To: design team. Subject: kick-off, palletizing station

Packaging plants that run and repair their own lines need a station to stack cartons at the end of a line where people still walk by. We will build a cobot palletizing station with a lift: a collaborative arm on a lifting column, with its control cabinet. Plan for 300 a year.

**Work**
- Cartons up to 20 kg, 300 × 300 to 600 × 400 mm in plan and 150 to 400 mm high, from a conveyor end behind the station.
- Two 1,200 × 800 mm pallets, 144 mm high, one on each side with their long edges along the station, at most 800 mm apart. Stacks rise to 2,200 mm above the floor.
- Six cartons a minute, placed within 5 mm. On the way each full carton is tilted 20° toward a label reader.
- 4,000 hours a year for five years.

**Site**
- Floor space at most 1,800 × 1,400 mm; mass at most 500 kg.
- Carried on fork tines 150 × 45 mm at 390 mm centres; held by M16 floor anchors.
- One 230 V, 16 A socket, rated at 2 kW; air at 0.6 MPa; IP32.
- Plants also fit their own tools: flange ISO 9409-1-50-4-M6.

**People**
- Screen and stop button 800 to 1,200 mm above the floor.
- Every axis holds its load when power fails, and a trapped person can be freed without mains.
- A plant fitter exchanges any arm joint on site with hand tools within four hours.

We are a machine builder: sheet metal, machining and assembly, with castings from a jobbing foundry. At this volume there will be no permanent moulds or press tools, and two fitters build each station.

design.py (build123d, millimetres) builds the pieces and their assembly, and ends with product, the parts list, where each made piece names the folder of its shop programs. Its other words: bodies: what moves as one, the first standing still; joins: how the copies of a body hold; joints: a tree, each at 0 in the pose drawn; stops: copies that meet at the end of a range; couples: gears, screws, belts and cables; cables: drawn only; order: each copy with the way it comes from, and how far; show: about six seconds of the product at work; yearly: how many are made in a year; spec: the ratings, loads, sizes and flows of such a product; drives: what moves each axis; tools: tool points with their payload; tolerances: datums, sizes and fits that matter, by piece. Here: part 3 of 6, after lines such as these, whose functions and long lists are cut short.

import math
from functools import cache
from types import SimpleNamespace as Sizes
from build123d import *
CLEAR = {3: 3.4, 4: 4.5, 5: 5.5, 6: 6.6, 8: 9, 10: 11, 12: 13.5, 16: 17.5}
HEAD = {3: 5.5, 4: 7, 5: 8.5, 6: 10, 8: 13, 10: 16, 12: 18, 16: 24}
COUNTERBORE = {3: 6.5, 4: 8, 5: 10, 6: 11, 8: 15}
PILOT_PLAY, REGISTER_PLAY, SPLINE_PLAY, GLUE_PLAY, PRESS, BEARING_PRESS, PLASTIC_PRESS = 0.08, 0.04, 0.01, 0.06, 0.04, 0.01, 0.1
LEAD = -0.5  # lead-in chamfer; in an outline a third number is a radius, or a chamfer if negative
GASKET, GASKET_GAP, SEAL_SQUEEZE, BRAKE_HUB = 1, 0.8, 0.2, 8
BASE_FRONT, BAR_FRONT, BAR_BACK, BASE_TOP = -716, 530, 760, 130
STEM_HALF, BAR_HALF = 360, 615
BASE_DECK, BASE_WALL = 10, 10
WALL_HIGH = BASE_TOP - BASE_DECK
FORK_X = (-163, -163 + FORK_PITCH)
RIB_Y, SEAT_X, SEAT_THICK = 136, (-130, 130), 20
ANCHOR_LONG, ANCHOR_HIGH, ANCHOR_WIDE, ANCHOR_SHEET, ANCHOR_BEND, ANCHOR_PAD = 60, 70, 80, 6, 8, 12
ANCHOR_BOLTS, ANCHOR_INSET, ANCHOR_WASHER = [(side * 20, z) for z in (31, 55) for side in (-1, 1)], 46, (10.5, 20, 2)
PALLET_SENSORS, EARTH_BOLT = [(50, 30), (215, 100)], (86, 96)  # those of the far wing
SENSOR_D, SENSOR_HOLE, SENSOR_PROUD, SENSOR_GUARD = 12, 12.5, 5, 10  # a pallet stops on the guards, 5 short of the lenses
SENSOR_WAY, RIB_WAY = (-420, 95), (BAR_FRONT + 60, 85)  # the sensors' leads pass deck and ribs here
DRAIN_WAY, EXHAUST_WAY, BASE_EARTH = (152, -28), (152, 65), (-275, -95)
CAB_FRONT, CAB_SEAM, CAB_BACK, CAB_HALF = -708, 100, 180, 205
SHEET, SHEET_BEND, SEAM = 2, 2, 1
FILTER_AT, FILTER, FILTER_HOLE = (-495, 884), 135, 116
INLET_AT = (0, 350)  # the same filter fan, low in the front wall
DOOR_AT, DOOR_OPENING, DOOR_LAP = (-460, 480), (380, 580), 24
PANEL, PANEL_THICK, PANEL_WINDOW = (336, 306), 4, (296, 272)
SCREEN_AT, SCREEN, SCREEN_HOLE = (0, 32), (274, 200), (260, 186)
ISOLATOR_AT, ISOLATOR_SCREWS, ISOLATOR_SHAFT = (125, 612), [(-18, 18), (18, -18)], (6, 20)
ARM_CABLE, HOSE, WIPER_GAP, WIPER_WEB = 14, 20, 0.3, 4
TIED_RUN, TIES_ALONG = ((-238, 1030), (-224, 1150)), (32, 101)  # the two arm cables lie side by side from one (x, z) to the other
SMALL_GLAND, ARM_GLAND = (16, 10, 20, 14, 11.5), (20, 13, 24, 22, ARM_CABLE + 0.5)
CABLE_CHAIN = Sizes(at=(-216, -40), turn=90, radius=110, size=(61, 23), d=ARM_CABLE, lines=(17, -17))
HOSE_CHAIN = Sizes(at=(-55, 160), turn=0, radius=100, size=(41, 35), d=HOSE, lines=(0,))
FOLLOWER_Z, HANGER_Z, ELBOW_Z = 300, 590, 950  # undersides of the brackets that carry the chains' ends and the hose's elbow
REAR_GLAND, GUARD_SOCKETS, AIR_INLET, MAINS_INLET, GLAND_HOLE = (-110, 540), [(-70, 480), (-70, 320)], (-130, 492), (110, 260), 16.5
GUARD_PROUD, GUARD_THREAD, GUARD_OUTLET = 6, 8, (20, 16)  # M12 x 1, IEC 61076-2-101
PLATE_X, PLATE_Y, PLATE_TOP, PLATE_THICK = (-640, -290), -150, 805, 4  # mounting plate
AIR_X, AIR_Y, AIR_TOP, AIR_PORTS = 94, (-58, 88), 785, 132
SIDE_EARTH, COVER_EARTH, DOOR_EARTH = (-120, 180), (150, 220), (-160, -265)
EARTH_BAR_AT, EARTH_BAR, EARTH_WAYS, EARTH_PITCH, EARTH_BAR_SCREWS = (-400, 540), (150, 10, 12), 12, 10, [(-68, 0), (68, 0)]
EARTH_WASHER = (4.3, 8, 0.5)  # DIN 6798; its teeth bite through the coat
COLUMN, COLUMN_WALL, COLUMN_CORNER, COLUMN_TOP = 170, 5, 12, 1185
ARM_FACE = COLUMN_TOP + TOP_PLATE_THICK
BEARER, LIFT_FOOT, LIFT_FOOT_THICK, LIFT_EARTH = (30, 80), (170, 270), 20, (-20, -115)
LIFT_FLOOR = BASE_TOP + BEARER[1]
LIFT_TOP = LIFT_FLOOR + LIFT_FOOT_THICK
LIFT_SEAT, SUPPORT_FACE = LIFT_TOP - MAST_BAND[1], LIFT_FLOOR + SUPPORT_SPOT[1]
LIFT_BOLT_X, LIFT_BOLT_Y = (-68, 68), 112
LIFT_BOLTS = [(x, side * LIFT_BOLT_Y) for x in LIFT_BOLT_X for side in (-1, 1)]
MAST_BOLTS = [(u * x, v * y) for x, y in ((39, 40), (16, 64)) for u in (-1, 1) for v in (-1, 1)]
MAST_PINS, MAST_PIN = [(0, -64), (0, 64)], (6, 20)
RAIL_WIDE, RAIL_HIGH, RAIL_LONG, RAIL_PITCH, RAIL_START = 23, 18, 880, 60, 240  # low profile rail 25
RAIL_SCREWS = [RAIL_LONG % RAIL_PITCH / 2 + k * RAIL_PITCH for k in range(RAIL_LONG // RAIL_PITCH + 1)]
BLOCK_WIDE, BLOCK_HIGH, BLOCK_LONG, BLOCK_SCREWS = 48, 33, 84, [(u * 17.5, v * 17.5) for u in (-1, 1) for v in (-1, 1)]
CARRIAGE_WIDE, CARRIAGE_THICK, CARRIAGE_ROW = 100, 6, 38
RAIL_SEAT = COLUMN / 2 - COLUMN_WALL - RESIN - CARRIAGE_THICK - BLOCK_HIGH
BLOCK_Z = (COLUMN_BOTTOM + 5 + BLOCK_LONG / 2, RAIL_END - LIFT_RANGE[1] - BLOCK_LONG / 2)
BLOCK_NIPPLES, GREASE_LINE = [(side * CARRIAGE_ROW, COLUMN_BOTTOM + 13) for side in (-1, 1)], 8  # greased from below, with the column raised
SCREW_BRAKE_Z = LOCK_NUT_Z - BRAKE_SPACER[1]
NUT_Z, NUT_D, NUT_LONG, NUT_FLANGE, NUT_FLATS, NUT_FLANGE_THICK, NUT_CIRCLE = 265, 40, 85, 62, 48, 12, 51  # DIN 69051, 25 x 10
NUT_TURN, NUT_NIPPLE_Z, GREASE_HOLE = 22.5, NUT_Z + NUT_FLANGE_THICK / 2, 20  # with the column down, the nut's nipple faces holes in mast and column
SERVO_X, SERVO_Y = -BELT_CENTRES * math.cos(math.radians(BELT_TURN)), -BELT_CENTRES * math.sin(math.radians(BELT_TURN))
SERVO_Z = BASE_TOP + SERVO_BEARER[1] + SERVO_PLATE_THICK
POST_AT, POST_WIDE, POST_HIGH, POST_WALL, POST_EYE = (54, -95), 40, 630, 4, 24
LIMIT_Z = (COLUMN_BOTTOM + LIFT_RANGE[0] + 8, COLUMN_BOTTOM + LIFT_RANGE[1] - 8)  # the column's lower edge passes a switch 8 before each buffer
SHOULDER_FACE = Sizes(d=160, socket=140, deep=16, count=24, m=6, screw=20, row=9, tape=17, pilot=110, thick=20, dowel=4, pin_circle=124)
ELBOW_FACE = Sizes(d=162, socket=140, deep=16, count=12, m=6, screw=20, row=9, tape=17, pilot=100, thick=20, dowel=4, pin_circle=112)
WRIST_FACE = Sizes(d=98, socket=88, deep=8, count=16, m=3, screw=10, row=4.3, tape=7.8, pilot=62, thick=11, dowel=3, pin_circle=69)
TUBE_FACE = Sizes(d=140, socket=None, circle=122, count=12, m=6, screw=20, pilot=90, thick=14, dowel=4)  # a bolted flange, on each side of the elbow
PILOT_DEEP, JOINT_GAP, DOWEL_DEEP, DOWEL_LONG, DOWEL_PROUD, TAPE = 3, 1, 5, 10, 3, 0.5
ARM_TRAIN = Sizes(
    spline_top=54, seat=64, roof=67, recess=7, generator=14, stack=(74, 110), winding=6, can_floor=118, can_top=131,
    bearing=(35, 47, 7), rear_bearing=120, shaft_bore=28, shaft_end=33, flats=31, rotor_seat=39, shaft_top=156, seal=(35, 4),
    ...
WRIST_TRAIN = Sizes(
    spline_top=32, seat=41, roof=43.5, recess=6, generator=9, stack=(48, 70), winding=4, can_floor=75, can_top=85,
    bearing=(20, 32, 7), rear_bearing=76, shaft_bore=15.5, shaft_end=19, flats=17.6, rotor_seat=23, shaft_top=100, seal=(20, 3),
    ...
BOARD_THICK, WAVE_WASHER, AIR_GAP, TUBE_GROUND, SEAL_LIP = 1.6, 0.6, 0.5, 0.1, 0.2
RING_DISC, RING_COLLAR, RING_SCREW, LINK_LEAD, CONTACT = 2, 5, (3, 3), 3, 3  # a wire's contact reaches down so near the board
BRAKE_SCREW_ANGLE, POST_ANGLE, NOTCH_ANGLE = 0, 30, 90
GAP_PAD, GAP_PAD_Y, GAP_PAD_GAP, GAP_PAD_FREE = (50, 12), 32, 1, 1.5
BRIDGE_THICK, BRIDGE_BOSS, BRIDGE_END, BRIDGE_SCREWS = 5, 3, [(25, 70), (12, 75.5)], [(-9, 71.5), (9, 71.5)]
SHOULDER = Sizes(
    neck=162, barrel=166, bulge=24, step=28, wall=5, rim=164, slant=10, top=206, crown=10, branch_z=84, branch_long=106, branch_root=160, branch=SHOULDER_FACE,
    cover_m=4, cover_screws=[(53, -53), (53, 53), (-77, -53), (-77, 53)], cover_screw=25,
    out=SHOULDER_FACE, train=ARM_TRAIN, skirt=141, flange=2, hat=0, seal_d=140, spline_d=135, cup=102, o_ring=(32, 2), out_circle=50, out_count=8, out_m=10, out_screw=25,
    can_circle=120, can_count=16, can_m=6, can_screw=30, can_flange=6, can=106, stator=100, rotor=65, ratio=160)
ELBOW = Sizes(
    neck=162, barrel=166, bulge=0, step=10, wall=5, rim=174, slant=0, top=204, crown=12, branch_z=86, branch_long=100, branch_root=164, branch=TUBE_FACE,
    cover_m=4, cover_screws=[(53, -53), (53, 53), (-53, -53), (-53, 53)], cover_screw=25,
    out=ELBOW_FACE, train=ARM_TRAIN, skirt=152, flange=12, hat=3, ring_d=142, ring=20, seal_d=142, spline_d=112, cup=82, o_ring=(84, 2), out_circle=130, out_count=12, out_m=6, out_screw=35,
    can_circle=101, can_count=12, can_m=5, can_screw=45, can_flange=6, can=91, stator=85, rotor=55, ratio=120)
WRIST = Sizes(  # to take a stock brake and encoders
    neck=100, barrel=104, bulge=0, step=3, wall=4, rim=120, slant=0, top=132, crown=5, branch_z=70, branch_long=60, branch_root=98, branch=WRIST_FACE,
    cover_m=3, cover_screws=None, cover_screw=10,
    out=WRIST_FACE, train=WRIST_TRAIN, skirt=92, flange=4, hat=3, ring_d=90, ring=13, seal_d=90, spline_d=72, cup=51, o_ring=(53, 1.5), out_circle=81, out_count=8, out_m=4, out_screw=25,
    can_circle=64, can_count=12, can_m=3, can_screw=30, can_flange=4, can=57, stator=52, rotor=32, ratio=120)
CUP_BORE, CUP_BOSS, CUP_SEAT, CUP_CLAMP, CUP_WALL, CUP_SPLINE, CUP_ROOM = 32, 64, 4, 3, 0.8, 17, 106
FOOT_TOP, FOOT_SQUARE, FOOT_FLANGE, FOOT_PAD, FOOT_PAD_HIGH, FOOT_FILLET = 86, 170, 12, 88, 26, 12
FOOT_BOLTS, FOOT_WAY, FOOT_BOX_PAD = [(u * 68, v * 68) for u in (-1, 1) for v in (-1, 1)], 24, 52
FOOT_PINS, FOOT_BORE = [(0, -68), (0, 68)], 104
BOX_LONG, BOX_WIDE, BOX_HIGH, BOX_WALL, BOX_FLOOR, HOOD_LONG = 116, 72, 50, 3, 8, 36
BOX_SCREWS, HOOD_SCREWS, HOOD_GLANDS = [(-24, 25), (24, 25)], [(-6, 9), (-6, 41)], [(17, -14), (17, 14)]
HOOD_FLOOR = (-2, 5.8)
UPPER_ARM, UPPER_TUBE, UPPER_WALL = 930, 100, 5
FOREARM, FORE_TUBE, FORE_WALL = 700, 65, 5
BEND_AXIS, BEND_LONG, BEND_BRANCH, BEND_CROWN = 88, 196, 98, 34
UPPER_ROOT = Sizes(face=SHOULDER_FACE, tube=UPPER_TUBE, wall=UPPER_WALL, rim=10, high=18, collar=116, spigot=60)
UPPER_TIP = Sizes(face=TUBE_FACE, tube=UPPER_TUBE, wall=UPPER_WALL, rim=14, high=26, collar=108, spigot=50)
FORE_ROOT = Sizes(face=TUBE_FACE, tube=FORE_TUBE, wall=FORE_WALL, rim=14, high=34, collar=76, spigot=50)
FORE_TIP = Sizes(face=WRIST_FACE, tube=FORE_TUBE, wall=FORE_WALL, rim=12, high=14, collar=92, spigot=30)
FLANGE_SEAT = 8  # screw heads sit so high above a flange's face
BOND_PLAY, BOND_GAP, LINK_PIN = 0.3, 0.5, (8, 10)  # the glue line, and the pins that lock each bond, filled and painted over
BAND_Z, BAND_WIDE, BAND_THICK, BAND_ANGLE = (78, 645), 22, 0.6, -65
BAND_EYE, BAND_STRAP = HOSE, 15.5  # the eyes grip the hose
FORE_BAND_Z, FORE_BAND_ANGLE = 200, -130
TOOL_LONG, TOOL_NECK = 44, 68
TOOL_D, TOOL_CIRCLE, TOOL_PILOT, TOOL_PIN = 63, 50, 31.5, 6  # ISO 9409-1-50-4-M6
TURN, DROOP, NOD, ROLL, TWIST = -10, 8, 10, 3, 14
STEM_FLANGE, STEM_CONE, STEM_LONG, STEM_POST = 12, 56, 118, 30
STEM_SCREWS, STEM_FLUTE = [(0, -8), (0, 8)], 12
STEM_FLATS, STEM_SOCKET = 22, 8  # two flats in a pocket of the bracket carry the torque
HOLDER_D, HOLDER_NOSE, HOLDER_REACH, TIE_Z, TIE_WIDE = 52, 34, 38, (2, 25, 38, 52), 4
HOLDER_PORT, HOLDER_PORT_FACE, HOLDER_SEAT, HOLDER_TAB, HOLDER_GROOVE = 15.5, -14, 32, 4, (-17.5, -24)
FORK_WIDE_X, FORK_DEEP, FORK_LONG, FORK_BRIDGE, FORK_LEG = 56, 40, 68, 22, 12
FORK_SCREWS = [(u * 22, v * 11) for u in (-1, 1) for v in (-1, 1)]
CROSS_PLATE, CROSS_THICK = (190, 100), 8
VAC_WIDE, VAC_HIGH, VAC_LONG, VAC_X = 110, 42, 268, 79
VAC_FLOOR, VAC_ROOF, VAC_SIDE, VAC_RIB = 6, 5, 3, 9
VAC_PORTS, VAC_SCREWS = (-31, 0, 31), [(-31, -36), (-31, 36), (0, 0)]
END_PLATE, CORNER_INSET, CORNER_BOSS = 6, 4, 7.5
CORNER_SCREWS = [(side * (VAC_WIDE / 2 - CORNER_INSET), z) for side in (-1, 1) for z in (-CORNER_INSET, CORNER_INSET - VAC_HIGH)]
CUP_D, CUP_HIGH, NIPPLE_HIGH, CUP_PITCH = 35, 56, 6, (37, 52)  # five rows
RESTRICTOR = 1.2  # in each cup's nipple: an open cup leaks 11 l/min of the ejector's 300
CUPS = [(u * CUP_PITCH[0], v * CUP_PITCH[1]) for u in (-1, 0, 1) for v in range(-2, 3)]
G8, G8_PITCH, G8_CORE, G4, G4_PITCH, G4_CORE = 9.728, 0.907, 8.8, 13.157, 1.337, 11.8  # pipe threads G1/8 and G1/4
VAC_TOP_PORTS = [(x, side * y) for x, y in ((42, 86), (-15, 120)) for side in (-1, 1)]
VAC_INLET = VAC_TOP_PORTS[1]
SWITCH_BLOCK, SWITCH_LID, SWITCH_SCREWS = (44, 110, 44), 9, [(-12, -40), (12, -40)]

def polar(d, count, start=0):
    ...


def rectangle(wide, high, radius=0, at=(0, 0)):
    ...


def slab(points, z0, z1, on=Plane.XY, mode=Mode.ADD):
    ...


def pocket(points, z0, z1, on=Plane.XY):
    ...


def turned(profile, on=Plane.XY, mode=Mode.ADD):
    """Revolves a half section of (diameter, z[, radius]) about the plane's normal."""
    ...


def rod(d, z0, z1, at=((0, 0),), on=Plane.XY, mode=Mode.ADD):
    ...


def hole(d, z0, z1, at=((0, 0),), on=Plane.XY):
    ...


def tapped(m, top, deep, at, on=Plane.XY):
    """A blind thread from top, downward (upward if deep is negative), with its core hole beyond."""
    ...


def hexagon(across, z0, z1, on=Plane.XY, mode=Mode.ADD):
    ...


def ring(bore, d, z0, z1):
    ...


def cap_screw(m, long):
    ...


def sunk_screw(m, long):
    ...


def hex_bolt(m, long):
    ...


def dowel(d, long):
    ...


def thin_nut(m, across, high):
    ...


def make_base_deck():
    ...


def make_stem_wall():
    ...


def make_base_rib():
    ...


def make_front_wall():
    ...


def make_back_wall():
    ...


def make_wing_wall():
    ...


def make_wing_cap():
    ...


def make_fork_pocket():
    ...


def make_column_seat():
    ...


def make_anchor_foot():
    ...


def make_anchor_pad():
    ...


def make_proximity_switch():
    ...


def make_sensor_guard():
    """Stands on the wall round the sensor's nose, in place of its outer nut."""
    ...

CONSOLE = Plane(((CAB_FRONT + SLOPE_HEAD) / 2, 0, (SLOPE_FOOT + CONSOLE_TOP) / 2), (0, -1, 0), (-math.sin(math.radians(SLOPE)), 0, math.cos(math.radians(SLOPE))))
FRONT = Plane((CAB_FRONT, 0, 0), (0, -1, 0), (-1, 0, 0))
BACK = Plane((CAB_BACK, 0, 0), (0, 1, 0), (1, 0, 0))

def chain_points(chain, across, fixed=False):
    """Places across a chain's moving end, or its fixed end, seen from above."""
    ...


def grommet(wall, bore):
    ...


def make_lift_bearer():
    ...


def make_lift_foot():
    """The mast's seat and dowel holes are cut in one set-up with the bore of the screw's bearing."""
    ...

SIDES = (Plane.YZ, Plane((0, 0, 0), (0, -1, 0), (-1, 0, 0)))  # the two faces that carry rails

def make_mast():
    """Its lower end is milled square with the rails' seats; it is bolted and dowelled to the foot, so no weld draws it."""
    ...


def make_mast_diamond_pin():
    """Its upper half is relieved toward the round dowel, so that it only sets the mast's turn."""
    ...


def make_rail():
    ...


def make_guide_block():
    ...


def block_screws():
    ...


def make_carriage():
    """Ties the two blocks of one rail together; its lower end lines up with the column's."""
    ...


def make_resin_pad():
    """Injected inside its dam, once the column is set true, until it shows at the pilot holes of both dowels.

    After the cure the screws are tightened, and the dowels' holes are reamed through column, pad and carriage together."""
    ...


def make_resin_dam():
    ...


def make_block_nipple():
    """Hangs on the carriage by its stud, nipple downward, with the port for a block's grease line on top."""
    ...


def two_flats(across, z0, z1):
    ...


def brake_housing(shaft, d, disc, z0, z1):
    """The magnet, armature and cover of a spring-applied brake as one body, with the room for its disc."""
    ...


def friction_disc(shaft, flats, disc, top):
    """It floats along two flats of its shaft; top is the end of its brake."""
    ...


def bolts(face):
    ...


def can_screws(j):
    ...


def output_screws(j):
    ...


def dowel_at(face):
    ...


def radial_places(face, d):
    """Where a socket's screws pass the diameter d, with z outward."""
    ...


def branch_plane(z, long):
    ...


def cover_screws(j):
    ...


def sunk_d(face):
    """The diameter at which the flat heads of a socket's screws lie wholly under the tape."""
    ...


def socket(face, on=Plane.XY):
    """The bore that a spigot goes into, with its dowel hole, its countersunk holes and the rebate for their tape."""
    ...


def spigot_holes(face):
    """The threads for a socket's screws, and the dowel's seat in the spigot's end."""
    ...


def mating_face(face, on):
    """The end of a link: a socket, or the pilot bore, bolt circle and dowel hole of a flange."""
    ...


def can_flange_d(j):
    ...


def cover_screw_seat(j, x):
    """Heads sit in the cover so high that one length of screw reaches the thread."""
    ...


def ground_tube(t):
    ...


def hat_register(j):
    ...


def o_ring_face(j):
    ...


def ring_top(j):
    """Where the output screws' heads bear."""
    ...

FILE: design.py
def flexspline(j):  # the teeth of both splines are not drawn, nor the rollers and balls of the bearings
    bore, top, floor = j.cup - 2 * CUP_WALL, j.train.spline_top - 2, j.flange + CUP_SEAT
    with BuildPart() as spline:
        if j.hat:
            register = hat_register(j) - REGISTER_PLAY
            turned([(bore, j.flange - 1), (register, j.flange - 1), (register, j.flange), (j.ring_d, j.flange), (j.ring_d, j.flange + j.hat), (j.spline_d, j.flange + j.hat),
                    (j.spline_d, j.flange + 1), (j.cup, j.flange + 1), (j.cup, top), (bore, top)])
        else:  # with the clamping ring on its boss
            turned([(CUP_BORE + SPLINE_PLAY, j.flange), (CUP_BOSS, j.flange), (CUP_BOSS, floor - CUP_WALL), (j.cup, floor - CUP_WALL, 2), (j.cup, top), (bore, top), (bore, floor, 2 - CUP_WALL),
                    (CUP_BOSS, floor), (CUP_BOSS + 3, ring_top(j)), (CUP_BORE + SPLINE_PLAY, ring_top(j))])
        hole(CLEAR[j.out_m], 0, ring_top(j), output_screws(j))
    return spline.part


def output_bearing_outer(j):
    with BuildPart() as race:
        turned([(j.spline_d + 0.1, j.flange + j.hat), (j.ring_d, j.flange + j.hat), (j.ring_d, ring_top(j), LEAD), (j.spline_d + 0.1, ring_top(j))])
        hole(CLEAR[j.out_m], 0, ring_top(j), output_screws(j))
    return race.part


def output_bearing_inner(j):
    with BuildPart() as race:
        turned([(j.cup + 3, j.flange + j.hat + 1), (j.spline_d, j.flange + j.hat + 1), (j.spline_d, ring_top(j) + 1), (j.cup + 3, ring_top(j) + 1)])
        hole(j.can_m, 0, ring_top(j) + 1, can_screws(j))
    return race.part


def circular_spline(j):
    top = j.train.spline_top
    low = ring_top(j) + 1 if j.hat else top - CUP_SPLINE
    with BuildPart() as spline:
        turned([(j.cup + 0.1, low), (j.spline_d - SPLINE_PLAY, low), (j.spline_d - SPLINE_PLAY, top, LEAD), (j.cup + 0.1, top)])
        hole(CLEAR[j.can_m] if j.hat else j.can_m, low, top, can_screws(j))
    return spline.part


def seal_height(t):
    return t.spline_top - 2 - t.generator - t.seal[1]


def wave_generator(j):
    """Its hub carries the lip seal that keeps the grease out of the hollow shaft."""
    t = j.train
    top, hub, end = t.spline_top - 2, t.shaft_end + 8, seal_height(t) - 0.5
    low, d = top - t.generator, j.cup - 1.7
    with BuildPart() as cam:
        turned([(t.shaft_end, low), (t.seal[0], low), (t.seal[0], end, -0.4), (hub, end), (hub, low + 4), (0.75 * d, low + 4), (0.75 * d, low), (d, low, LEAD), (d, top), (t.shaft_end, top, LEAD)])
    return cam.part


def shaft_seal(t):
    (d, wide), lip = t.seal, ground_tube(t) - SEAL_LIP
    with BuildPart() as seal:
        turned([(d, 0, -0.3), (d, wide), (lip + 1.6, wide), (lip, 0.8), (lip + 1, 0), (lip + 2, 0), (lip + 3, wide - 1), (d - 2, wide - 1), (d - 2, 0)])
    return seal.part


def rotor_shaft_profile(t):
    end, journal, shoulder = t.shaft_end + PRESS, t.bearing[0] + BEARING_PRESS, t.spline_top - 2
    seat, collar, low = t.rotor_seat - GLUE_PLAY, t.rotor_seat + 3, shoulder - t.generator
    rear, tail = t.rear_bearing + t.bearing[2] + 1, t.shaft_end - GLUE_PLAY
    return [(t.shaft_bore, low, -0.3), (end, low, LEAD), (end, shoulder), (journal, shoulder, -0.2), (journal, t.seat), (seat, t.seat), (seat, t.stack[0] - 3), (collar, t.stack[0] - 3), (collar, t.stack[0]),
            (seat, t.stack[0]), (seat, t.rear_bearing, LEAD), (journal, t.rear_bearing), (journal, rear, -0.2), (tail, rear), (tail, t.shaft_top, LEAD), (t.shaft_bore, t.shaft_top, -0.3)]


def rotor_shaft(t):
    with BuildPart() as shaft:
        turned(rotor_shaft_profile(t))
        two_flats(t.flats - GLUE_PLAY, levels(t).flats, t.shaft_top)
    return shaft.part


def make_arm_rotor_shaft():
    return rotor_shaft(ARM_TRAIN)


def make_wrist_rotor_shaft():
    return rotor_shaft(WRIST_TRAIN)


def bearing_ring(size, outer):  # the row of balls is drawn as a ridge on the inner ring
    bore, d, wide = size
    play = 0.1 * outer
    land, balls, side = bore + 0.32 * (d - bore) + play, bore + 0.7 * (d - bore) + play, (wide - play) / 4
    skin = d if outer else bore
    with BuildPart() as race:
        turned([(skin, 0), (land, 0), (land, side), (balls, side), (balls, wide - side), (land, wide - side), (land, wide), (skin, wide)])
    return race.part


def wave_washer(t):  # drawn flat, as high as it sits; it is twice as high when free
    return ring(t.bearing[1] - 5, t.bearing[1] - 0.4, 0, WAVE_WASHER)


def motor_rotor(j):
    return ring(j.train.rotor_seat, j.rotor, *j.train.stack)


def motor_stator(j):
    (low, high), ends, bore = j.train.stack, j.train.winding, j.rotor + 2 * AIR_GAP
    d = j.stator - GLUE_PLAY
    with BuildPart() as stator:
        turned([(bore, low), (bore + 3, low), (bore + 3, low - ends, 2), (d - 4, low - ends, 2), (d - 4, low), (d, low), (d, high), (d - 4, high), (d - 4, high + ends, 2), (bore + 3, high + ends, 2), (bore + 3, high), (bore, high)])
    return stator.part


def motor_can_profile(j):
    t, d = j.train, can_flange_d(j) - PILOT_PLAY
    lip = t.rear_bearing + t.bearing[2] + WAVE_WASHER
    return [(j.stator, t.seat, LEAD), (d, t.seat, LEAD), (d, t.seat + j.can_flange, LEAD), (j.can, t.seat + j.can_flange), (j.can, t.can_top, LEAD), (t.bearing[1] - 5, t.can_top), (t.bearing[1] - 5, lip),
            (t.bearing[1] + GLUE_PLAY / 2, lip), (t.bearing[1] + GLUE_PLAY / 2, t.can_floor, LEAD), (j.stator - 2, t.can_floor), (j.stator - 2, t.stack[1]), (j.stator, t.stack[1])]

def motor_can(j):
    t = j.train
    with BuildPart() as can:
        turned(motor_can_profile(j))
        hole(CLEAR[j.can_m], t.seat, t.seat + j.can_flange, can_screws(j))
        hole(t.brake_m, t.can_floor, t.can_top, polar(t.post_circle, 3, BRAKE_SCREW_ANGLE))
        pocket(rectangle(2 * t.notch + 6, t.notch, t.notch / 2, (j.can / 2, 0)), t.stack[1] + 2, t.can_top, Plane(Rot(0, 0, NOTCH_ANGLE)))
    return can.part


def make_shoulder_motor_can():
    return motor_can(SHOULDER)


def make_elbow_motor_can():
    return motor_can(ELBOW)


def make_wrist_motor_can():
    return motor_can(WRIST)


def levels(t):
    """Heights of what is stacked on the motor can."""
    brake_top = t.can_top + t.brake[1]
    board = brake_top + t.encoder + t.posts[0]
    reader = board + BOARD_THICK + t.posts[1]
    plate = reader + t.encoder
    plate_top = plate + t.ring_bearing[2]
    return Sizes(flats=brake_top - BRAKE_HUB - 2, brake_screw=brake_top - t.brake_m - 0.5, brake_top=brake_top, bridge=board - GAP_PAD_GAP - BRIDGE_BOSS - BRIDGE_THICK, board=board, reader=reader,
                 plate=plate, plate_top=plate_top, ring_screw=plate_top + RING_COLLAR / 2, tube_top=plate_top + RING_COLLAR)


def posts(t):
    return polar(t.post_circle, 3, POST_ANGLE)


def brake_body(t):
    top = levels(t).brake_top
    with BuildPart() as brake:
        brake_housing(t.shaft_end, t.brake[0], t.post_circle - 12, t.can_top, top)
        hole(CLEAR[t.brake_m], t.can_top, top, polar(t.post_circle, 3, BRAKE_SCREW_ANGLE))
        hole(HEAD[t.brake_m] + 0.5, levels(t).brake_screw, top, polar(t.post_circle, 3, BRAKE_SCREW_ANGLE))
        hole(3, top - 8, top, posts(t))
    return brake.part


def brake_disc(t):
    return friction_disc(t.shaft_end, t.flats, t.post_circle - 12, levels(t).brake_top)


def encoder_head(t, bore, z):
    with BuildPart() as head:
        turned([(bore, z), (t.brake[0], z), (t.brake[0], z + t.encoder), (bore, z + t.encoder)])
        hole(CLEAR[3], z, z + t.encoder, posts(t))
    return head.part


def motor_encoder_head(t):
    return encoder_head(t, t.shaft_end + 2, levels(t).brake_top)


def motor_encoder_ring(t):
    return ring(t.shaft_end, t.ring[0], t.shaft_top - t.ring[1], t.shaft_top)


def output_encoder_head(t):
    return encoder_head(t, t.ring_bearing[1] + 4, levels(t).reader)


def output_encoder_ring(t):
    """Its sleeve runs in the cable plate's bearing, whose shoulders set the air gap; a set screw above the plate ties it to the wire tube."""
    z, bore, sleeve, disc = levels(t), ground_tube(t) + GLUE_PLAY / 2, t.ring_bearing[0], t.ring[0] + 6
    face = z.reader - AIR_GAP
    with BuildPart() as hub:
        turned([(bore, face - RING_DISC, LEAD), (disc, face - RING_DISC), (disc, face), (sleeve + 2, face), (sleeve + 2, z.plate), (sleeve, z.plate), (sleeve, z.tube_top, -0.3), (bore, z.tube_top)])
        hole(RING_SCREW[0], 0, sleeve, [(0, z.ring_screw)], Plane.YZ)
    return hub.part


def standoff_thread(long):
    return min(6, long - 1)


@cache
def standoff(long):
    with BuildPart() as post:
        hexagon(5, 0, long)
        rod(3, -5, 0)
        hole(3, long - standoff_thread(long), long)
    return post.part


def board_outline(t):
    """A disc with a flat on the branch side, where the harness passes."""
    with BuildSketch(mode=Mode.PRIVATE) as sketch:
        Circle(t.board[0] / 2)
        with Locations((t.board_flat + t.board[0] / 2, 0)):
            Rectangle(t.board[0], t.board[0], mode=Mode.SUBTRACT)
    return sketch.sketch


def drive_board(t):
    with BuildPart() as board:
        extrude(board_outline(t), BOARD_THICK)
        hole(t.board[1], 0, BOARD_THICK)
        hole(3.2, 0, BOARD_THICK, posts(t))
        if t.plug_pegs:
            hole(3, 0, BOARD_THICK, t.plug_pegs)
    return board.part


def make_arm_drive_board():
    return drive_board(ARM_TRAIN)


def make_wrist_drive_board():
    return drive_board(WRIST_TRAIN)


def bridge_outline(grow=0):
    half = [(GAP_PAD[0] / 2 + grow, GAP_PAD_Y - GAP_PAD[1] / 2 - grow), *((x + grow / (k + 1), y + grow, 5 + grow) for k, (x, y) in enumerate(BRIDGE_END))]
    return half + [(-x, *rest) for x, *rest in half[::-1]]


def make_arm_heat_bridge():
    """Screwed on the housing's ledge with thermal paste; its boss reaches up under the board's six switches."""
    with BuildPart() as bridge:
        slab(bridge_outline(), 0, BRIDGE_THICK)
        slab(rectangle(*GAP_PAD, at=(0, GAP_PAD_Y)), BRIDGE_THICK, BRIDGE_THICK + BRIDGE_BOSS)
        hole(CLEAR[4], 0, BRIDGE_THICK, BRIDGE_SCREWS)
    return bridge.part


def make_gap_pad():
    with BuildPart() as pad:
        slab(rectangle(*GAP_PAD, at=(0, GAP_PAD_Y)), -GAP_PAD_FREE, 0)
    return pad.part


def cable_plate_profile(t):
    _, d, thick = t.ring_bearing
    spigot, seat = d + 4 - REGISTER_PLAY, d + GLUE_PLAY / 2
    return [(d - 2, -t.encoder), (spigot, -t.encoder, -0.3), (spigot, 0), (t.brake[0], 0, -0.3), (t.brake[0], thick, -0.3), (seat, thick, -0.3), (seat, 0), (d - 2, 0)]


def cable_plate(t):
    """Carries the bearing of the output encoder's ring, and centres the encoder's head on the same axis."""
    with BuildPart() as plate:
        turned(cable_plate_profile(t))
        hole(CLEAR[3], 0, t.ring_bearing[2], posts(t))
        hole(4, 0, t.ring_bearing[2], polar(t.post_circle - 2, 3, POST_ANGLE + 45) + polar(t.post_circle - 2, 3, POST_ANGLE + 75))  # for cable ties
    return plate.part


def make_arm_cable_plate():
    return cable_plate(ARM_TRAIN)


def make_wrist_cable_plate():
    return cable_plate(WRIST_TRAIN)


# ---------------------------------------------------------------- arm: foot, tubes, elbow bend, tool flange
FOOT_SIDE = Plane((-FOOT_SQUARE / 2, 0, 0), (0, -1, 0), (-1, 0, 0))


def foot_section(turns):
    """The foot's barrel with a pad at each of the angles."""
    with BuildSketch(mode=Mode.PRIVATE) as sketch:
        Circle(SHOULDER_FACE.d / 2)
        for turn in turns:
            Rectangle(FOOT_SQUARE / 2, FOOT_PAD, rotation=turn, align=(Align.MIN, Align.CENTER))
        fillet([v for v in sketch.vertices() if Vector(v).length < FOOT_SQUARE / 2 and abs(v.Y) > 1], FOOT_FILLET)
    return sketch.sketch


def make_arm_foot(face=SHOULDER_FACE):
    with BuildPart() as foot:
        slab(rectangle(FOOT_SQUARE, FOOT_SQUARE, 12), 0, FOOT_FLANGE)
        rod(face.d, 0, FOOT_TOP)
        extrude(foot_section((0, 90, 180, 270)), FOOT_PAD_HIGH)
        extrude(foot_section((180,)), FOOT_BOX_PAD)
        turned([(0, FOOT_TOP), (face.pilot, FOOT_TOP), (face.pilot, FOOT_TOP / 2), (FOOT_BORE, FOOT_TOP / 2), (FOOT_BORE, 0), (0, 0)], mode=Mode.SUBTRACT)
        socket(face, Plane.XY.offset(FOOT_TOP))
        hole(CLEAR[12], 0, FOOT_FLANGE, FOOT_BOLTS)
        hole(TOOL_PIN + 0.1, 0, 9, FOOT_PINS)
        hole(FOOT_WAY, -40, 0, [(0, BOX_HIGH / 2)], FOOT_SIDE)
        tapped(5, 0, 11, BOX_SCREWS, FOOT_SIDE)
    return foot.part


def make_cable_box():
    """Drawn along z from the foot's pad; the hood's collar goes into its open end."""
    middle = (0, BOX_HIGH / 2)
    with BuildPart() as box:
        slab(rectangle(BOX_WIDE, BOX_HIGH, 4, middle), 0, BOX_LONG)
        pocket(rectangle(BOX_WIDE - 2 * BOX_WALL, BOX_HIGH - 2 * BOX_WALL, 2, middle), BOX_FLOOR, BOX_LONG)
        hole(FOOT_WAY, 0, BOX_FLOOR, [middle])
        hole(CLEAR[5], 0, BOX_FLOOR, BOX_SCREWS)
        hole(CLEAR[3], -BOX_WIDE / 2, BOX_WIDE / 2, [(y, BOX_LONG + z) for z, y in HOOD_SCREWS], Plane.YZ)
    return box.part


def make_cable_hood():
    middle, collar = (0, BOX_HIGH / 2), 2 * BOX_WALL + 0.6
    with BuildPart() as hood:
        slab(rectangle(BOX_WIDE, BOX_HIGH - 2 * HOOD_FLOOR[0], 4, middle), 0, HOOD_LONG)
        slab(rectangle(BOX_WIDE - collar, BOX_HIGH - collar, 2, middle), -12, 0)
        pocket(rectangle(BOX_WIDE - collar - 12, BOX_HIGH - 2 * HOOD_FLOOR[1], 0.5, middle), -12, HOOD_LONG - BOX_WALL)
        hole(2.4, -BOX_WIDE / 2, BOX_WIDE / 2, [(y, z) for z, y in HOOD_SCREWS], Plane.YZ)
        hole(ARM_GLAND[0] + 0.6, -HOOD_FLOOR[1], -HOOD_FLOOR[0], [(x, z) for z, x in HOOD_GLANDS], Plane.XZ)
        for side in (-1, 1):
            pocket(rectangle(28, 8, 1, (BOX_HIGH / 2, HOOD_LONG - 9)), side * BOX_WIDE / 2 - 2, side * BOX_WIDE / 2 + 2, Plane.YZ)
    return hood.part


def tube_flange_profile(f):
    pilot, end = (f.face.socket - REGISTER_PLAY, 0.5 - f.face.deep) if f.face.socket else (f.face.pilot - PILOT_PLAY, -PILOT_DEEP)
    bore, spigot, top = f.tube - 4 * f.wall, f.tube - 2 * f.wall - BOND_PLAY, f.high + f.spigot
    return [(bore, end, LEAD), (pilot, end, LEAD), (pilot, 0), (f.face.d, 0, LEAD), (f.face.d, f.rim), (f.collar, f.high), (spigot, f.high, BOND_GAP), (spigot, top, -1), (bore, top, LEAD)]


def pin_height(f):
    return f.high + f.spigot / 2


def tube_flange(f):
    with BuildPart() as plate:
        turned(tube_flange_profile(f))
        if f.face.socket:
            spigot_holes(f.face)
        else:
            hole(CLEAR[f.face.m], 0, f.high, bolts(f.face))
            hole(COUNTERBORE[f.face.m], FLANGE_SEAT, f.high, bolts(f.face))
            hole(f.face.dowel + 0.1, 0, 5, dowel_at(f.face))
        hole(LINK_PIN[0], -f.tube, f.tube, [(0, pin_height(f))], Plane.YZ)
    return plate.part


def make_upper_arm_root():
    return tube_flange(UPPER_ROOT)


def make_upper_arm_tip():
    return tube_flange(UPPER_TIP)


def make_forearm_root():
    return tube_flange(FORE_ROOT)


def make_forearm_tip():
    return tube_flange(FORE_TIP)


UPPER_SPAN = UPPER_ARM - SHOULDER.branch_long - ELBOW.branch_long
FORE_SPAN = FOREARM - BEND_BRANCH - WRIST.branch_long


def link_tube(root, tip, span):
    """Bonded to its finished flanges in a jig that holds them by their pilots and dowel holes; the pin holes are then reamed through both."""
    with BuildPart() as tube:
        rod(root.tube, root.high + BOND_GAP, span - tip.high - BOND_GAP)
        hole(root.tube - 2 * root.wall, 0, span)
        hole(LINK_PIN[0], -root.tube, root.tube, [(0, pin_height(root)), (0, span - pin_height(tip))], Plane.YZ)
    return tube.part


def make_upper_arm_tube():
    return link_tube(UPPER_ROOT, UPPER_TIP, UPPER_SPAN)


def make_forearm_tube():
    return link_tube(FORE_ROOT, FORE_TIP, FORE_SPAN)


def bend_skin(top, branch_long):
    d = ELBOW_FACE.d
    turned([(0, top), (d, top), (d, 4 - BEND_LONG, BEND_CROWN), (0, -BEND_LONG)])
    rod(TUBE_FACE.d, -branch_long, 0, on=branch_plane(-BEND_AXIS, branch_long))


def bend_room():
    d, wall = ELBOW_FACE.d, ELBOW.wall
    with BuildPart(mode=Mode.PRIVATE) as room:
        turned([(0, -ELBOW_FACE.thick), (d - 2 * wall, -ELBOW_FACE.thick, 4), (d - 2 * wall, 4 + wall - BEND_LONG, BEND_CROWN - wall), (0, wall - BEND_LONG)])
        rod(TUBE_FACE.d - 2 * wall, -BEND_BRANCH, -TUBE_FACE.thick, on=branch_plane(-BEND_AXIS, BEND_BRANCH))
    return room.part


def make_elbow_bend():
    with BuildPart() as bend:
        bend_skin(0, BEND_BRANCH)
        add(bend_room(), mode=Mode.SUBTRACT)
        mating_face(ELBOW_FACE, Plane.XY)
        mating_face(TUBE_FACE, branch_plane(-BEND_AXIS, BEND_BRANCH))
    return bend.part


TOOL_FLANGE_PROFILE = [
    (20, -12), (WRIST_FACE.pilot, -12), (WRIST_FACE.pilot, 0), (WRIST_FACE.d, 0), (WRIST_FACE.d, -14, 5), (TOOL_NECK, -18, 2), (TOOL_NECK, 8 - TOOL_LONG, -1), (TOOL_D, 8 - TOOL_LONG), (TOOL_D, -TOOL_LONG, LEAD),
    (TOOL_PILOT, -TOOL_LONG, LEAD), (TOOL_PILOT, 6 - TOOL_LONG), (20, 6 - TOOL_LONG)]


def make_tool_flange(face=WRIST_FACE):
    with BuildPart() as plate:
        turned(TOOL_FLANGE_PROFILE)
        socket(face)
        tapped(6, -TOOL_LONG, -14, polar(TOOL_CIRCLE, 4, 45))
        hole(TOOL_PIN, -TOOL_LONG, 8 - TOOL_LONG, polar(TOOL_CIRCLE, 1))
    return plate.part


def eye_radius(tube):
    return (tube + BAND_EYE) / 2 + BAND_STRAP


def hose_band(tube):
    """A stainless band round a tube, with an eye that its screw draws tight on the hose."""
    eye = [(eye_radius(tube), 0)]
    with BuildPart() as band:
        rod(tube + 2 * BAND_THICK, -BAND_WIDE / 2, BAND_WIDE / 2)
        rod(BAND_EYE + 2 * BAND_THICK, -BAND_WIDE / 2, BAND_WIDE / 2, eye)
        slab(rectangle(BAND_STRAP + 2, BAND_THICK, at=((tube + BAND_STRAP) / 2, 0)), -BAND_WIDE / 2, BAND_WIDE / 2)
        rod(7, -7, 7, [(tube / 2 + 3, 0)], Plane.YZ)
        hole(tube, -BAND_WIDE / 2, BAND_WIDE / 2)
        hole(BAND_EYE, -BAND_WIDE / 2, BAND_WIDE / 2, eye)
    return band.part


# ---------------------------------------------------------------- gripper
STEM_PROFILE = [(0, 4), (TOOL_PILOT - PILOT_PLAY, 4, LEAD), (TOOL_PILOT - PILOT_PLAY, 0), (TOOL_D, 0, LEAD), (TOOL_D, -STEM_FLANGE, -1), (54, -STEM_FLANGE), (38, -STEM_CONE), (STEM_POST, -STEM_CONE), (STEM_POST, -STEM_LONG - STEM_SOCKET, LEAD), (0, -STEM_LONG - STEM_SOCKET)]


def make_gripper_stem():
    with BuildPart() as stem:
        turned(STEM_PROFILE)
        hole(CLEAR[6], -STEM_FLANGE, 0, polar(TOOL_CIRCLE, 4, 45))
        hole(STEM_FLUTE, -STEM_CONE, -STEM_FLANGE + 4, polar(TOOL_CIRCLE, 4, 45))
        hole(TOOL_PIN + 0.1, -7, 0, polar(TOOL_CIRCLE, 1))
        two_flats(STEM_FLATS - PILOT_PLAY, -STEM_LONG - STEM_SOCKET, 0.5 - STEM_LONG)
        tapped(6, -STEM_LONG - STEM_SOCKET, -14, STEM_SCREWS)
    return stem.part


def holder_section(grow, z):
    with BuildSketch(Plane.XY.offset(z), mode=Mode.PRIVATE) as sketch:
        body, nose = HOLDER_D / 2 + grow, HOLDER_NOSE / 2 + grow
        lean = math.asin((body - nose) / HOLDER_REACH)
        with BuildLine():
            a = ThreePointArc((body * math.cos(lean), -body * math.sin(lean)), (0, body), (-body * math.cos(lean), -body * math.sin(lean)))
            b = ThreePointArc((-nose * math.cos(lean), -HOLDER_REACH - nose * math.sin(lean)), (0, -HOLDER_REACH - nose), (nose * math.cos(lean), -HOLDER_REACH - nose * math.sin(lean)))
            Line(a @ 1, b @ 0)
            Line(b @ 1, a @ 0)
        make_face()
    return sketch.sketch


HOLDER_SIDE = Plane((HOLDER_PORT_FACE, -HOLDER_REACH, HOLDER_PORT), (0, 1, 0), (-1, 0, 0))


def make_hose_holder():
    """Parts the vacuum hose into the two tubes to the bars; its tab keeps it from turning, and the ties hold the sensor's lead in its groove."""
    high, nose, (floor, lane) = STEM_LONG - STEM_CONE, [(0, -HOLDER_REACH)], HOLDER_GROOVE
    with BuildPart() as holder:
        extrude(holder_section(0, -HOLDER_TAB), high + HOLDER_TAB)
        pocket(rectangle(2 * HOLDER_D, 2 * HOLDER_D, at=(0, FORK_DEEP / 2 + 0.2 - HOLDER_D)), -HOLDER_TAB, 0)
        hole(STEM_POST + 0.4, 0, high)
        hole(HOSE + 0.5, HOLDER_SEAT, high, nose)
        hole(G4, HOLDER_SEAT - 10, HOLDER_SEAT, nose)
        hole(G4_CORE, HOLDER_PORT / 2, HOLDER_SEAT, nose)
        hole(G8, 0, HOLDER_PORT / 2, nose)
        hole(17, 0, 10, on=HOLDER_SIDE)
        hole(G8, HOLDER_PORT_FACE, 0, on=HOLDER_SIDE)
        pocket(rectangle(20, 5, at=(floor - 10, lane)), 0, high)
    return holder.part


def make_hose_barb():
    with BuildPart() as barb:
        turned([(0, -8), (G4, -8, LEAD), (G4, 0), (18, 0), (18, 3), (13, 3), (13, 10), (14.5, 10), (13, 18), (14.5, 18), (12.5, 27), (0, 27)])
        hole(8, -8, 27)
        hexagon(8, 15, 27, mode=Mode.SUBTRACT)
    return barb.part


def make_hose_tie():
    with BuildPart() as tie:
        extrude(holder_section(1.2, 0), TIE_WIDE)
        slab(rectangle(7, 5, 1, (0, HOLDER_D / 2 + 3)), 0, TIE_WIDE)
        extrude(holder_section(0, 0), TIE_WIDE, mode=Mode.SUBTRACT)
    return tie.part


FORK_OUTLINE = [(-FORK_WIDE_X / 2, 0, 3), (-FORK_WIDE_X / 2, -FORK_LONG), (FORK_LEG - FORK_WIDE_X / 2, -FORK_LONG), (FORK_LEG - FORK_WIDE_X / 2, -FORK_BRIDGE, 9),
                (FORK_WIDE_X / 2 - FORK_LEG, -FORK_BRIDGE, 9), (FORK_WIDE_X / 2 - FORK_LEG, -FORK_LONG), (FORK_WIDE_X / 2, -FORK_LONG), (FORK_WIDE_X / 2, 0, 3)]
STEM_POCKET = rectangle(STEM_FLATS, STEM_POST + 0.1, 5)


def make_gripper_bracket():
    with BuildPart() as bracket:
        slab(FORK_OUTLINE, -FORK_DEEP / 2, FORK_DEEP / 2, Plane.XZ)
        pocket(STEM_POCKET, -STEM_SOCKET, 0)
        hole(CLEAR[6], -FORK_LONG, 0, STEM_SCREWS)
        hole(COUNTERBORE[6], -FORK_LONG, -FORK_BRIDGE + 1, STEM_SCREWS)
        tapped(5, -FORK_LONG, -12, FORK_SCREWS)
    return bracket.part


def bar_screws():
    return [(side * (VAC_X + x), side * y) for side in (-1, 1) for x, y in VAC_SCREWS]


def make_cross_plate():
    with BuildPart() as plate:
        slab(rectangle(*CROSS_PLATE, 10), 0, CROSS_THICK)
        hole(CLEAR[5], 0, CROSS_THICK, FORK_SCREWS + bar_screws() + SWITCH_SCREWS)
        hole(COUNTERBORE[5], 0, 5.2, FORK_SCREWS)
    return plate.part


def vacuum_bar_section():
    """The extrusion's outline, with a groove in each side, and its chamber, with a boss in each corner and three ribs that hang from the roof; all screws end blind in them."""
    half, mid, roof, rib = VAC_WIDE / 2, -VAC_HIGH / 2, -VAC_ROOF, VAC_RIB / 2
    side = [(half, -VAC_HIGH, 1), (half, mid - 1.5), (half - 1.2, mid - 1.5), (half - 1.2, mid + 1.5), (half, mid + 1.5), (half, 0, 1)]
    ribs = [p for x in VAC_PORTS[::-1] for p in ((x + rib, roof, 1), (x + rib, mid - rib, 4), (x - rib, mid - rib, 4), (x - rib, roof, 1))]
    inner, boss = half - VAC_SIDE, half - CORNER_BOSS
    wall = [(boss, VAC_FLOOR - VAC_HIGH), (inner, CORNER_BOSS + 2 - VAC_HIGH, 1), (inner, -CORNER_BOSS - 2, 1), (boss, roof)]
    chamber = [*wall, *ribs, *[(-x, *rest) for x, *rest in wall[::-1]]]
    return side + [(-x, *rest) for x, *rest in side[::-1]], chamber


def end_screws():
    return [(x, -VAC_HIGH / 2) for x in VAC_PORTS]


def make_vacuum_bar():
    outside, chamber = vacuum_bar_section()
    half = VAC_LONG / 2
    with BuildPart() as bar:
        slab(outside, -half, half, Plane.XZ)
        pocket(chamber, -half, half, Plane.XZ)
        for side in (-1, 1):
            tapped(5, side * half, side * 12, end_screws(), Plane.XZ)
            tapped(3, side * half, side * 8, CORNER_SCREWS, Plane.XZ)
        hole(G8, -VAC_HIGH, VAC_FLOOR - VAC_HIGH, CUPS)
        hole(G8, -VAC_ROOF, 0, VAC_TOP_PORTS)
        tapped(5, 0, 10, VAC_SCREWS)
    return bar.part


def make_end_plate():
    with BuildPart() as plate:
        slab(rectangle(VAC_WIDE, VAC_HIGH, 2, (0, -VAC_HIGH / 2)), 0, END_PLATE)
        hole(CLEAR[5] + 0.5, 0, END_PLATE, end_screws())
        hole(CLEAR[3], 0, END_PLATE, CORNER_SCREWS)
    return plate.part


def make_end_gasket():
    with BuildPart() as gasket:
        slab(rectangle(VAC_WIDE, VAC_HIGH, 2, (0, -VAC_HIGH / 2)), 0, GASKET)
        hole(CLEAR[5], 0, GASKET, end_screws())
        hole(CLEAR[3], 0, GASKET, CORNER_SCREWS)
    return gasket.part


def make_cup_nipple():
    with BuildPart() as nipple:
        turned([(0, 5.5), (G8, 5.5, LEAD), (G8, 0), (10, 0), (10, -NIPPLE_HIGH - 8), (0, -NIPPLE_HIGH - 8)])
        hexagon(14, -NIPPLE_HIGH, 0)
        hole(4, -NIPPLE_HIGH - 8, 2.5)
        hole(RESTRICTOR, 2.5, 5.5)
    return nipple.part


def make_suction_cup():
    """Bellows of three and a half folds."""
    folds = [(20, -9), (CUP_D - 3, -15), (23, -21), (CUP_D, -27), (23, -33), (CUP_D, -39), (23, -45)]
    outside = [(d + (2 if d > 25 else -2), z, 1.2) for d, z in folds]
    with BuildPart() as cup:
        turned([(10, 0), (20, 0, 2), *outside, (CUP_D - 2, 1 - CUP_HIGH), (CUP_D - 2, -CUP_HIGH), (CUP_D - 5, -CUP_HIGH), *[(d - 6, z) for d, z in folds[:0:-1]], (10, -9)])
    return cup.part


def make_tube_fitting():
    with BuildPart() as fitting:
        turned([(0, -5), (G8, -5, LEAD), (G8, 0), (13, 0), (13, 20), (0, 20)])
        hexagon(14, 0, 7)
        hole(8, 4, 20)
        hole(6, -5, 4)
    return fitting.part


def make_port_plug():
    with BuildPart() as plug:
        turned([(0, -5), (G8, -5, LEAD), (G8, 0), (11, 0), (11, 18, 1), (0, 18)])
        hexagon(13, 0, 5)
    return plug.part


def make_carton_sensor():
    wide, long, high = SWITCH_BLOCK
    with BuildPart() as block:
        for inset, z0, z1 in ((0, -high, -SWITCH_LID - 0.8), (1, -SWITCH_LID - 0.8, -SWITCH_LID), (0, -SWITCH_LID, 0)):  # body, seam and lid
            slab(rectangle(wide - inset, long - inset, 3, (0, -24 - long / 2)), z0, z1)
        rod(18, -high - 3, -high, [(0, -long)])
        hole(5, -12, 0, SWITCH_SCREWS)
    return block.part


# ---------------------------------------------------------------- places
def on(origin, x_dir, z_dir):
    return Plane(origin, x_dir, z_dir).location


def spots(points, z=0, frame=Location()):
    return [frame * Pos(x, y, z) for x, y in points]


def under(points, z=0, frame=Location()):
    return [place * FLIP for place in spots(points, z, frame)]


def laid(piece, places):
    return [place * piece for place in places]


def branch_face(j):
    return branch_plane(j.branch_z, j.branch_long).location


X, Y, Z, FLIP = (1, 0, 0), (0, 1, 0), (0, 0, 1), Rot(180, 0, 0)
NX, NY, NZ = (-1, 0, 0), (0, -1, 0), (0, 0, -1)

WINGS = [on((BAR_FRONT + BASE_WALL, -STEM_HALF, 0), NY, NX), on((BAR_FRONT, STEM_HALF, 0), Y, X)]
WING_CAPS = [on(((BAR_FRONT + BAR_BACK) / 2, y, 0), X, NY) for y in (BASE_WALL - BAR_HALF, BAR_HALF)]
ANCHORS = [Pos(BAR_BACK + ANCHOR_PAD, side * (BAR_HALF - ANCHOR_INSET), 0) for side in (-1, 1)] + [on((BASE_FRONT - ANCHOR_PAD, side * (STEM_HALF - ANCHOR_INSET), 0), NX, Z) for side in (-1, 1)]
ANCHOR_FACES = [foot * Plane.YZ.location for foot in ANCHORS]
PALLET_EYES = [on((BAR_FRONT - SENSOR_PROUD, side * (STEM_HALF + u), v), Y, NX) for side in (-1, 1) for u, v in PALLET_SENSORS]
DOOR = on((DOOR_AT[0], CAB_HALF, DOOR_AT[1]), NX, Y)
PANEL_EARTHS = [on((SIDE_EARTH[0], CAB_HALF, SIDE_EARTH[1]), NX, Y), BACK.location * Pos(*COVER_EARTH), DOOR * Pos(*DOOR_EARTH, SHEET)]
CHAINS = (CABLE_CHAIN, HOSE_CHAIN)
MOVING_ENDS, FIXED_ENDS = ([Pos(*chain_points(chain, [0], fixed)[0], z) * Rot(0, 0, chain.turn) for chain in CHAINS] for fixed, z in ((False, FOLLOWER_Z), (True, HANGER_Z)))
ELBOW_AT = Pos(*HOSE_CHAIN.at, ELBOW_Z)
GUARD_PLUGS = [BACK.location * Pos(*at, GUARD_PROUD) * Rot(0, 0, turn) for at, turn in zip(GUARD_SOCKETS, (-90, 90))]
RIBS = [on((0, y, 0), X, NY) for y in (-RIB_Y, RIB_Y + BASE_WALL)]
FILTERS = [on((FILTER_AT[0], -CAB_HALF, FILTER_AT[1]), X, NY), FRONT.location * Pos(*INLET_AT)]
PANEL_FACE = CONSOLE.offset(PANEL_THICK).location
SCREEN_FACE = PANEL_FACE * Pos(*SCREEN_AT)
ISOLATOR = FRONT.location * Pos(*ISOLATOR_AT)
LIMITS = [on((POST_AT[0] - POST_EYE, -COLUMN / 2 - 3, z), NX, Y) for z in LIMIT_Z]
RAILS = [side.location * Pos(0, 0, RAIL_SEAT) for side in SIDES]
SERVO_AT, NUT_AT, SCREW_BRAKE_AT = Pos(SERVO_X, SERVO_Y, SERVO_Z), Pos(0, 0, NUT_Z) * Rot(0, 0, NUT_TURN), Pos(0, 0, SCREW_BRAKE_Z) * FLIP
CARRIAGES = [rail * Pos(0, 0, BLOCK_HIGH) for rail in RAILS]
AIR_PLATE = on((AIR_X, 0, 0), Y, X)
AIR_FACE = AIR_PLATE * Pos(0, 0, PLATE_THICK)
TIED = on((TIED_RUN[0][0], 0, TIED_RUN[0][1]), (TIED_RUN[1][1] - TIED_RUN[0][1], 0, TIED_RUN[0][0] - TIED_RUN[1][0]), (TIED_RUN[1][0] - TIED_RUN[0][0], 0, TIED_RUN[1][1] - TIED_RUN[0][1]))


def on_plate(x, z):
    return on((x, PLATE_Y, z), NX, Y)


EARTH_BAR_PLACE, EARTHS = on_plate(*EARTH_BAR_AT), [Pos(*BASE_EARTH, BASE_TOP), Pos(*LIFT_EARTH, LIFT_TOP)]

EARTH_SEATS = EARTHS + [place * Pos(0, 0, -SHEET) * FLIP for place in PANEL_EARTHS]
LUGS = [seat * Pos(0, 0, EARTH_WASHER[2]) * Rot(0, 0, turn) for seat, turn in zip(EARTH_SEATS, (90, -90, 0, 90, -90))]

# Each axis has its housing's frame (at), and the frame of the face that it drives (out)
FOOT = Pos(0, 0, ARM_FACE)
BOX = FOOT * FOOT_SIDE.location
HOOD_PORTS = [BOX * on((x, HOOD_FLOOR[0], BOX_LONG + z), Z, NY) for z, x in HOOD_GLANDS]
J1 = Sizes(name="base", size=SHOULDER, out=FOOT * Pos(0, 0, FOOT_TOP), body="shoulder", drives="column")
J1.at = J1.out * Rot(0, 0, TURN)
J2 = Sizes(name="shoulder", size=SHOULDER, out=J1.at * branch_face(SHOULDER), body="upper arm", drives="shoulder")
J2.at = J2.out * Rot(0, 0, 180)
UPPER = J2.at * branch_face(SHOULDER)
J3 = Sizes(name="elbow", size=ELBOW, at=J2.out * Pos(-UPPER_ARM, 0, SHOULDER.branch_z - ELBOW.branch_z), body="upper arm", drives="forearm")
J3.out = J3.at * Rot(0, 0, DROOP - 90)
FORE = J3.out * branch_plane(-BEND_AXIS, BEND_BRANCH).location
J4 = Sizes(name="wrist 1", size=WRIST, at=J3.out * Pos(FOREARM, 0, WRIST.branch_z - BEND_AXIS) * Rot(0, 180, 0), body="forearm", drives="wrist")
J4.out = J4.at * Rot(0, 0, 180 + DROOP - NOD)
J5 = Sizes(name="wrist 2", size=WRIST, at=J4.out * branch_face(WRIST).inverse(), body="wrist", drives="hand")
J5.out = J5.at * Rot(0, 0, ROLL - 90)
J6 = Sizes(name="tool", size=WRIST, at=J5.out * branch_face(WRIST).inverse(), body="hand", drives="gripper")
J6.out = J6.at * Rot(0, 0, TWIST - TURN - 90)
SHOULDERS, ELBOWS, ARMS, WRISTS = [J1, J2], [J3], [J1, J2, J3], [J4, J5, J6]
TUBE_ENDS = [(UPPER_ROOT, UPPER), (UPPER_TIP, J3.at * branch_face(ELBOW)), (FORE_ROOT, FORE), (FORE_TIP, J4.at * branch_face(WRIST))]
LINK_PINS = [end * on((side * (f.tube / 2 - 0.2 - LINK_PIN[1]), 0, pin_height(f)), Y, (side, 0, 0)) for f, end in TUBE_ENDS for side in (-1, 1)]
SHOULDER_SOCKETS, WRIST_SOCKETS = [J1.out, J2.out, UPPER], [J4.out, J5.out, J6.out, TUBE_ENDS[3][1]]
BANDS = [UPPER * Pos(0, 0, z) * Rot(0, 0, BAND_ANGLE) for z in BAND_Z]
FORE_BAND = FORE * Pos(0, 0, FORE_BAND_Z) * Rot(0, 0, FORE_BAND_ANGLE)

TOOL = J6.out * Pos(0, 0, -TOOL_LONG)
BRACKET = TOOL * Pos(0, 0, -STEM_LONG)
CROSS = BRACKET * Pos(0, 0, -FORK_LONG - CROSS_THICK)
BARS = [CROSS * Rot(0, 0, turn) * Pos(VAC_X, 0, 0) for turn in (180, 0)]
BAR_ENDS = [bar * Rot(0, 0, turn) * Plane.XZ.offset(VAC_LONG / 2).location for bar in BARS for turn in (0, 180)]
NIPPLES = [place for bar in BARS for place in spots(CUPS, -VAC_HIGH, bar)]
INLETS = [bar * Pos(*VAC_INLET) for bar in BARS]
OUTLETS = [BRACKET * HOLDER_SIDE.location, BRACKET * Pos(0, -HOLDER_REACH) * FLIP]
PLUGS = [bar * Pos(*port) for bar in BARS for port in VAC_TOP_PORTS if port != VAC_INLET]


def housed(axes, piece, places=(Location(),)):
    """Copies that are placed from the housings."""
    return [axis.at * place * piece for axis in axes for place in places]


def driven(axes, piece, places=(Location(),)):
    """Copies that are placed from the driven links."""
    return [axis.out * place * piece for axis in axes for place in places]


def bearing_places(t):
    return [Pos(0, 0, t.seat - t.bearing[2]), Pos(0, 0, t.rear_bearing)]


def cover_screw_places(j):
    return [Pos(x, y, cover_screw_seat(j, x)) for x, y in cover_screws(j)]


def can_screw_places(j):
    return spots(can_screws(j), j.train.seat + j.can_flange)


def brake_screw_places(t):
    return spots(polar(t.post_circle, 3, BRAKE_SCREW_ANGLE), levels(t).brake_screw)


def ring_screw_place(t):
    return [on((ground_tube(t) / 2 + RING_SCREW[1], 0, levels(t).ring_screw), Y, X)]


def o_ring_place(j):
    return [Pos(0, 0, o_ring_face(j) - 0.375 * j.o_ring[1])]


def bush_places(t):
    return [Pos(0, 0, t.tube_start) * FLIP, Pos(0, 0, levels(t).tube_top)]


def dowel_place(face):
    return spots(dowel_at(face), -face.deep - DOWEL_PROUD if face.socket else -DOWEL_DEEP - 1)


def flange_screws(end):
    return laid(cap_screw(TUBE_FACE.m, TUBE_FACE.screw), spots(bolts(TUBE_FACE), FLANGE_SEAT, end[1]))


def socket_screws(face, frames):
    return laid(sunk_screw(face.m, face.screw), [frame * place for frame in frames for place in radial_places(face, sunk_d(face))])


if __name__ == "__main__":
    S, E, W, A, T = SHOULDER, ELBOW, WRIST, ARM_TRAIN, WRIST_TRAIN
    assembly = Compound(children=[
        Pos(0, 0, WALL_HIGH) * make_base_deck(),  # Base deck-1
        *laid(make_stem_wall(), [on((0, y, 0), X, NY) for y in (BASE_WALL - STEM_HALF, STEM_HALF)]),  # Stem wall
        *laid(make_base_rib(), RIBS),  # Base rib
        on((BASE_FRONT, 0, 0), Y, X) * make_front_wall(),  # Front wall-1
        on((BAR_BACK - BASE_WALL, 0, 0), Y, X) * make_back_wall(),  # Back wall-1
        *laid(make_wing_wall(), WINGS),  # Wing wall
        *laid(make_wing_cap(), WING_CAPS),  # Wing cap
        *laid(make_fork_pocket(), [Pos(x, 0, 0) for x in FORK_X]),  # Fork pocket
        Pos(0, 0, WALL_HIGH - SEAT_THICK) * make_column_seat(),  # Column seat-1
        *laid(make_anchor_pad(), [face * Pos(0, 0, -ANCHOR_PAD) for face in ANCHOR_FACES]),  # Anchor pad
        *laid(make_anchor_foot(), ANCHORS),  # Anchor foot
        *laid(ring(*ANCHOR_WASHER[:2], 0, ANCHOR_WASHER[2]), [p for face in ANCHOR_FACES for p in spots(ANCHOR_BOLTS, ANCHOR_SHEET, face)]),  # Anchor washer
        *laid(hex_bolt(10, 30), [p for face in ANCHOR_FACES for p in spots(ANCHOR_BOLTS, ANCHOR_SHEET + ANCHOR_WASHER[2], face)]),  # Anchor bolt
        *laid(hex_bolt(8, 10), spots([EARTH_BOLT], BASE_WALL, WING_CAPS[0]) + under([EARTH_BOLT], 0, WING_CAPS[1])),  # Earth bolt
        *laid(make_proximity_switch(), PALLET_EYES),  # Pallet sensor
        *laid(make_sensor_guard(), [eye * Pos(0, 0, -SENSOR_PROUD) for eye in PALLET_EYES]),  # Pallet sensor guard
        *laid(thin_nut(SENSOR_D, 17, 4), [eye * Pos(0, 0, -SENSOR_PROUD - BASE_WALL - 4) for eye in PALLET_EYES]),  # Pallet sensor nut
        *laid(grommet(BASE_WALL, 15), [*spots([SENSOR_WAY, DRAIN_WAY, EXHAUST_WAY], BASE_TOP), *(rib * Pos(*RIB_WAY, BASE_WALL) for rib in RIBS)]),  # Base grommet

        *laid(make_lift_bearer(), [Pos(0, side * LIFT_BOLT_Y, BASE_TOP) for side in (-1, 1)]),  # Lift bearer
        Pos(0, 0, LIFT_FLOOR) * make_lift_foot(),  # Lift foot-1
        *laid(cap_screw(12, 130), spots(LIFT_BOLTS, LIFT_TOP)),  # Lift bolt
        Location() * make_mast(),  # Mast-1
        Pos(*MAST_PINS[0], LIFT_SEAT - MAST_PIN[1] / 2) * dowel(*MAST_PIN),  # Mast dowel-1
        Pos(*MAST_PINS[1], LIFT_SEAT - MAST_PIN[1] / 2) * make_mast_diamond_pin(),  # Mast diamond pin-1
        *laid(cap_screw(8, 35), under(MAST_BOLTS, LIFT_FLOOR)),  # Mast bolt
        *laid(make_rail(), [rail * Pos(0, RAIL_START) for rail in RAILS]),  # Rail
        *laid(cap_screw(6, 16), [rail * Pos(0, RAIL_START + y, RAIL_HIGH - 9) for rail in RAILS for y in RAIL_SCREWS]),  # Rail screw
        *laid(make_guide_block(), [rail * Pos(0, z) for rail in RAILS for z in BLOCK_Z]),  # Guide block
        *laid(make_carriage(), CARRIAGES),  # Carriage
        *laid(sunk_screw(6, 12), [p for plate in CARRIAGES for p in spots(block_screws(), CARRIAGE_THICK, plate)]),  # Block screw
        *laid(make_block_nipple(), [p for plate in CARRIAGES for p in spots(BLOCK_NIPPLES, 0, plate)]),  # Block nipple
        *laid(make_resin_pad(), [plate * Pos(0, z, CARRIAGE_THICK) for plate in CARRIAGES for z in BLOCK_Z]),  # Resin pad
        *laid(make_resin_dam(), [plate * Pos(0, z, CARRIAGE_THICK) for plate in CARRIAGES for z in BLOCK_Z]),  # Resin dam
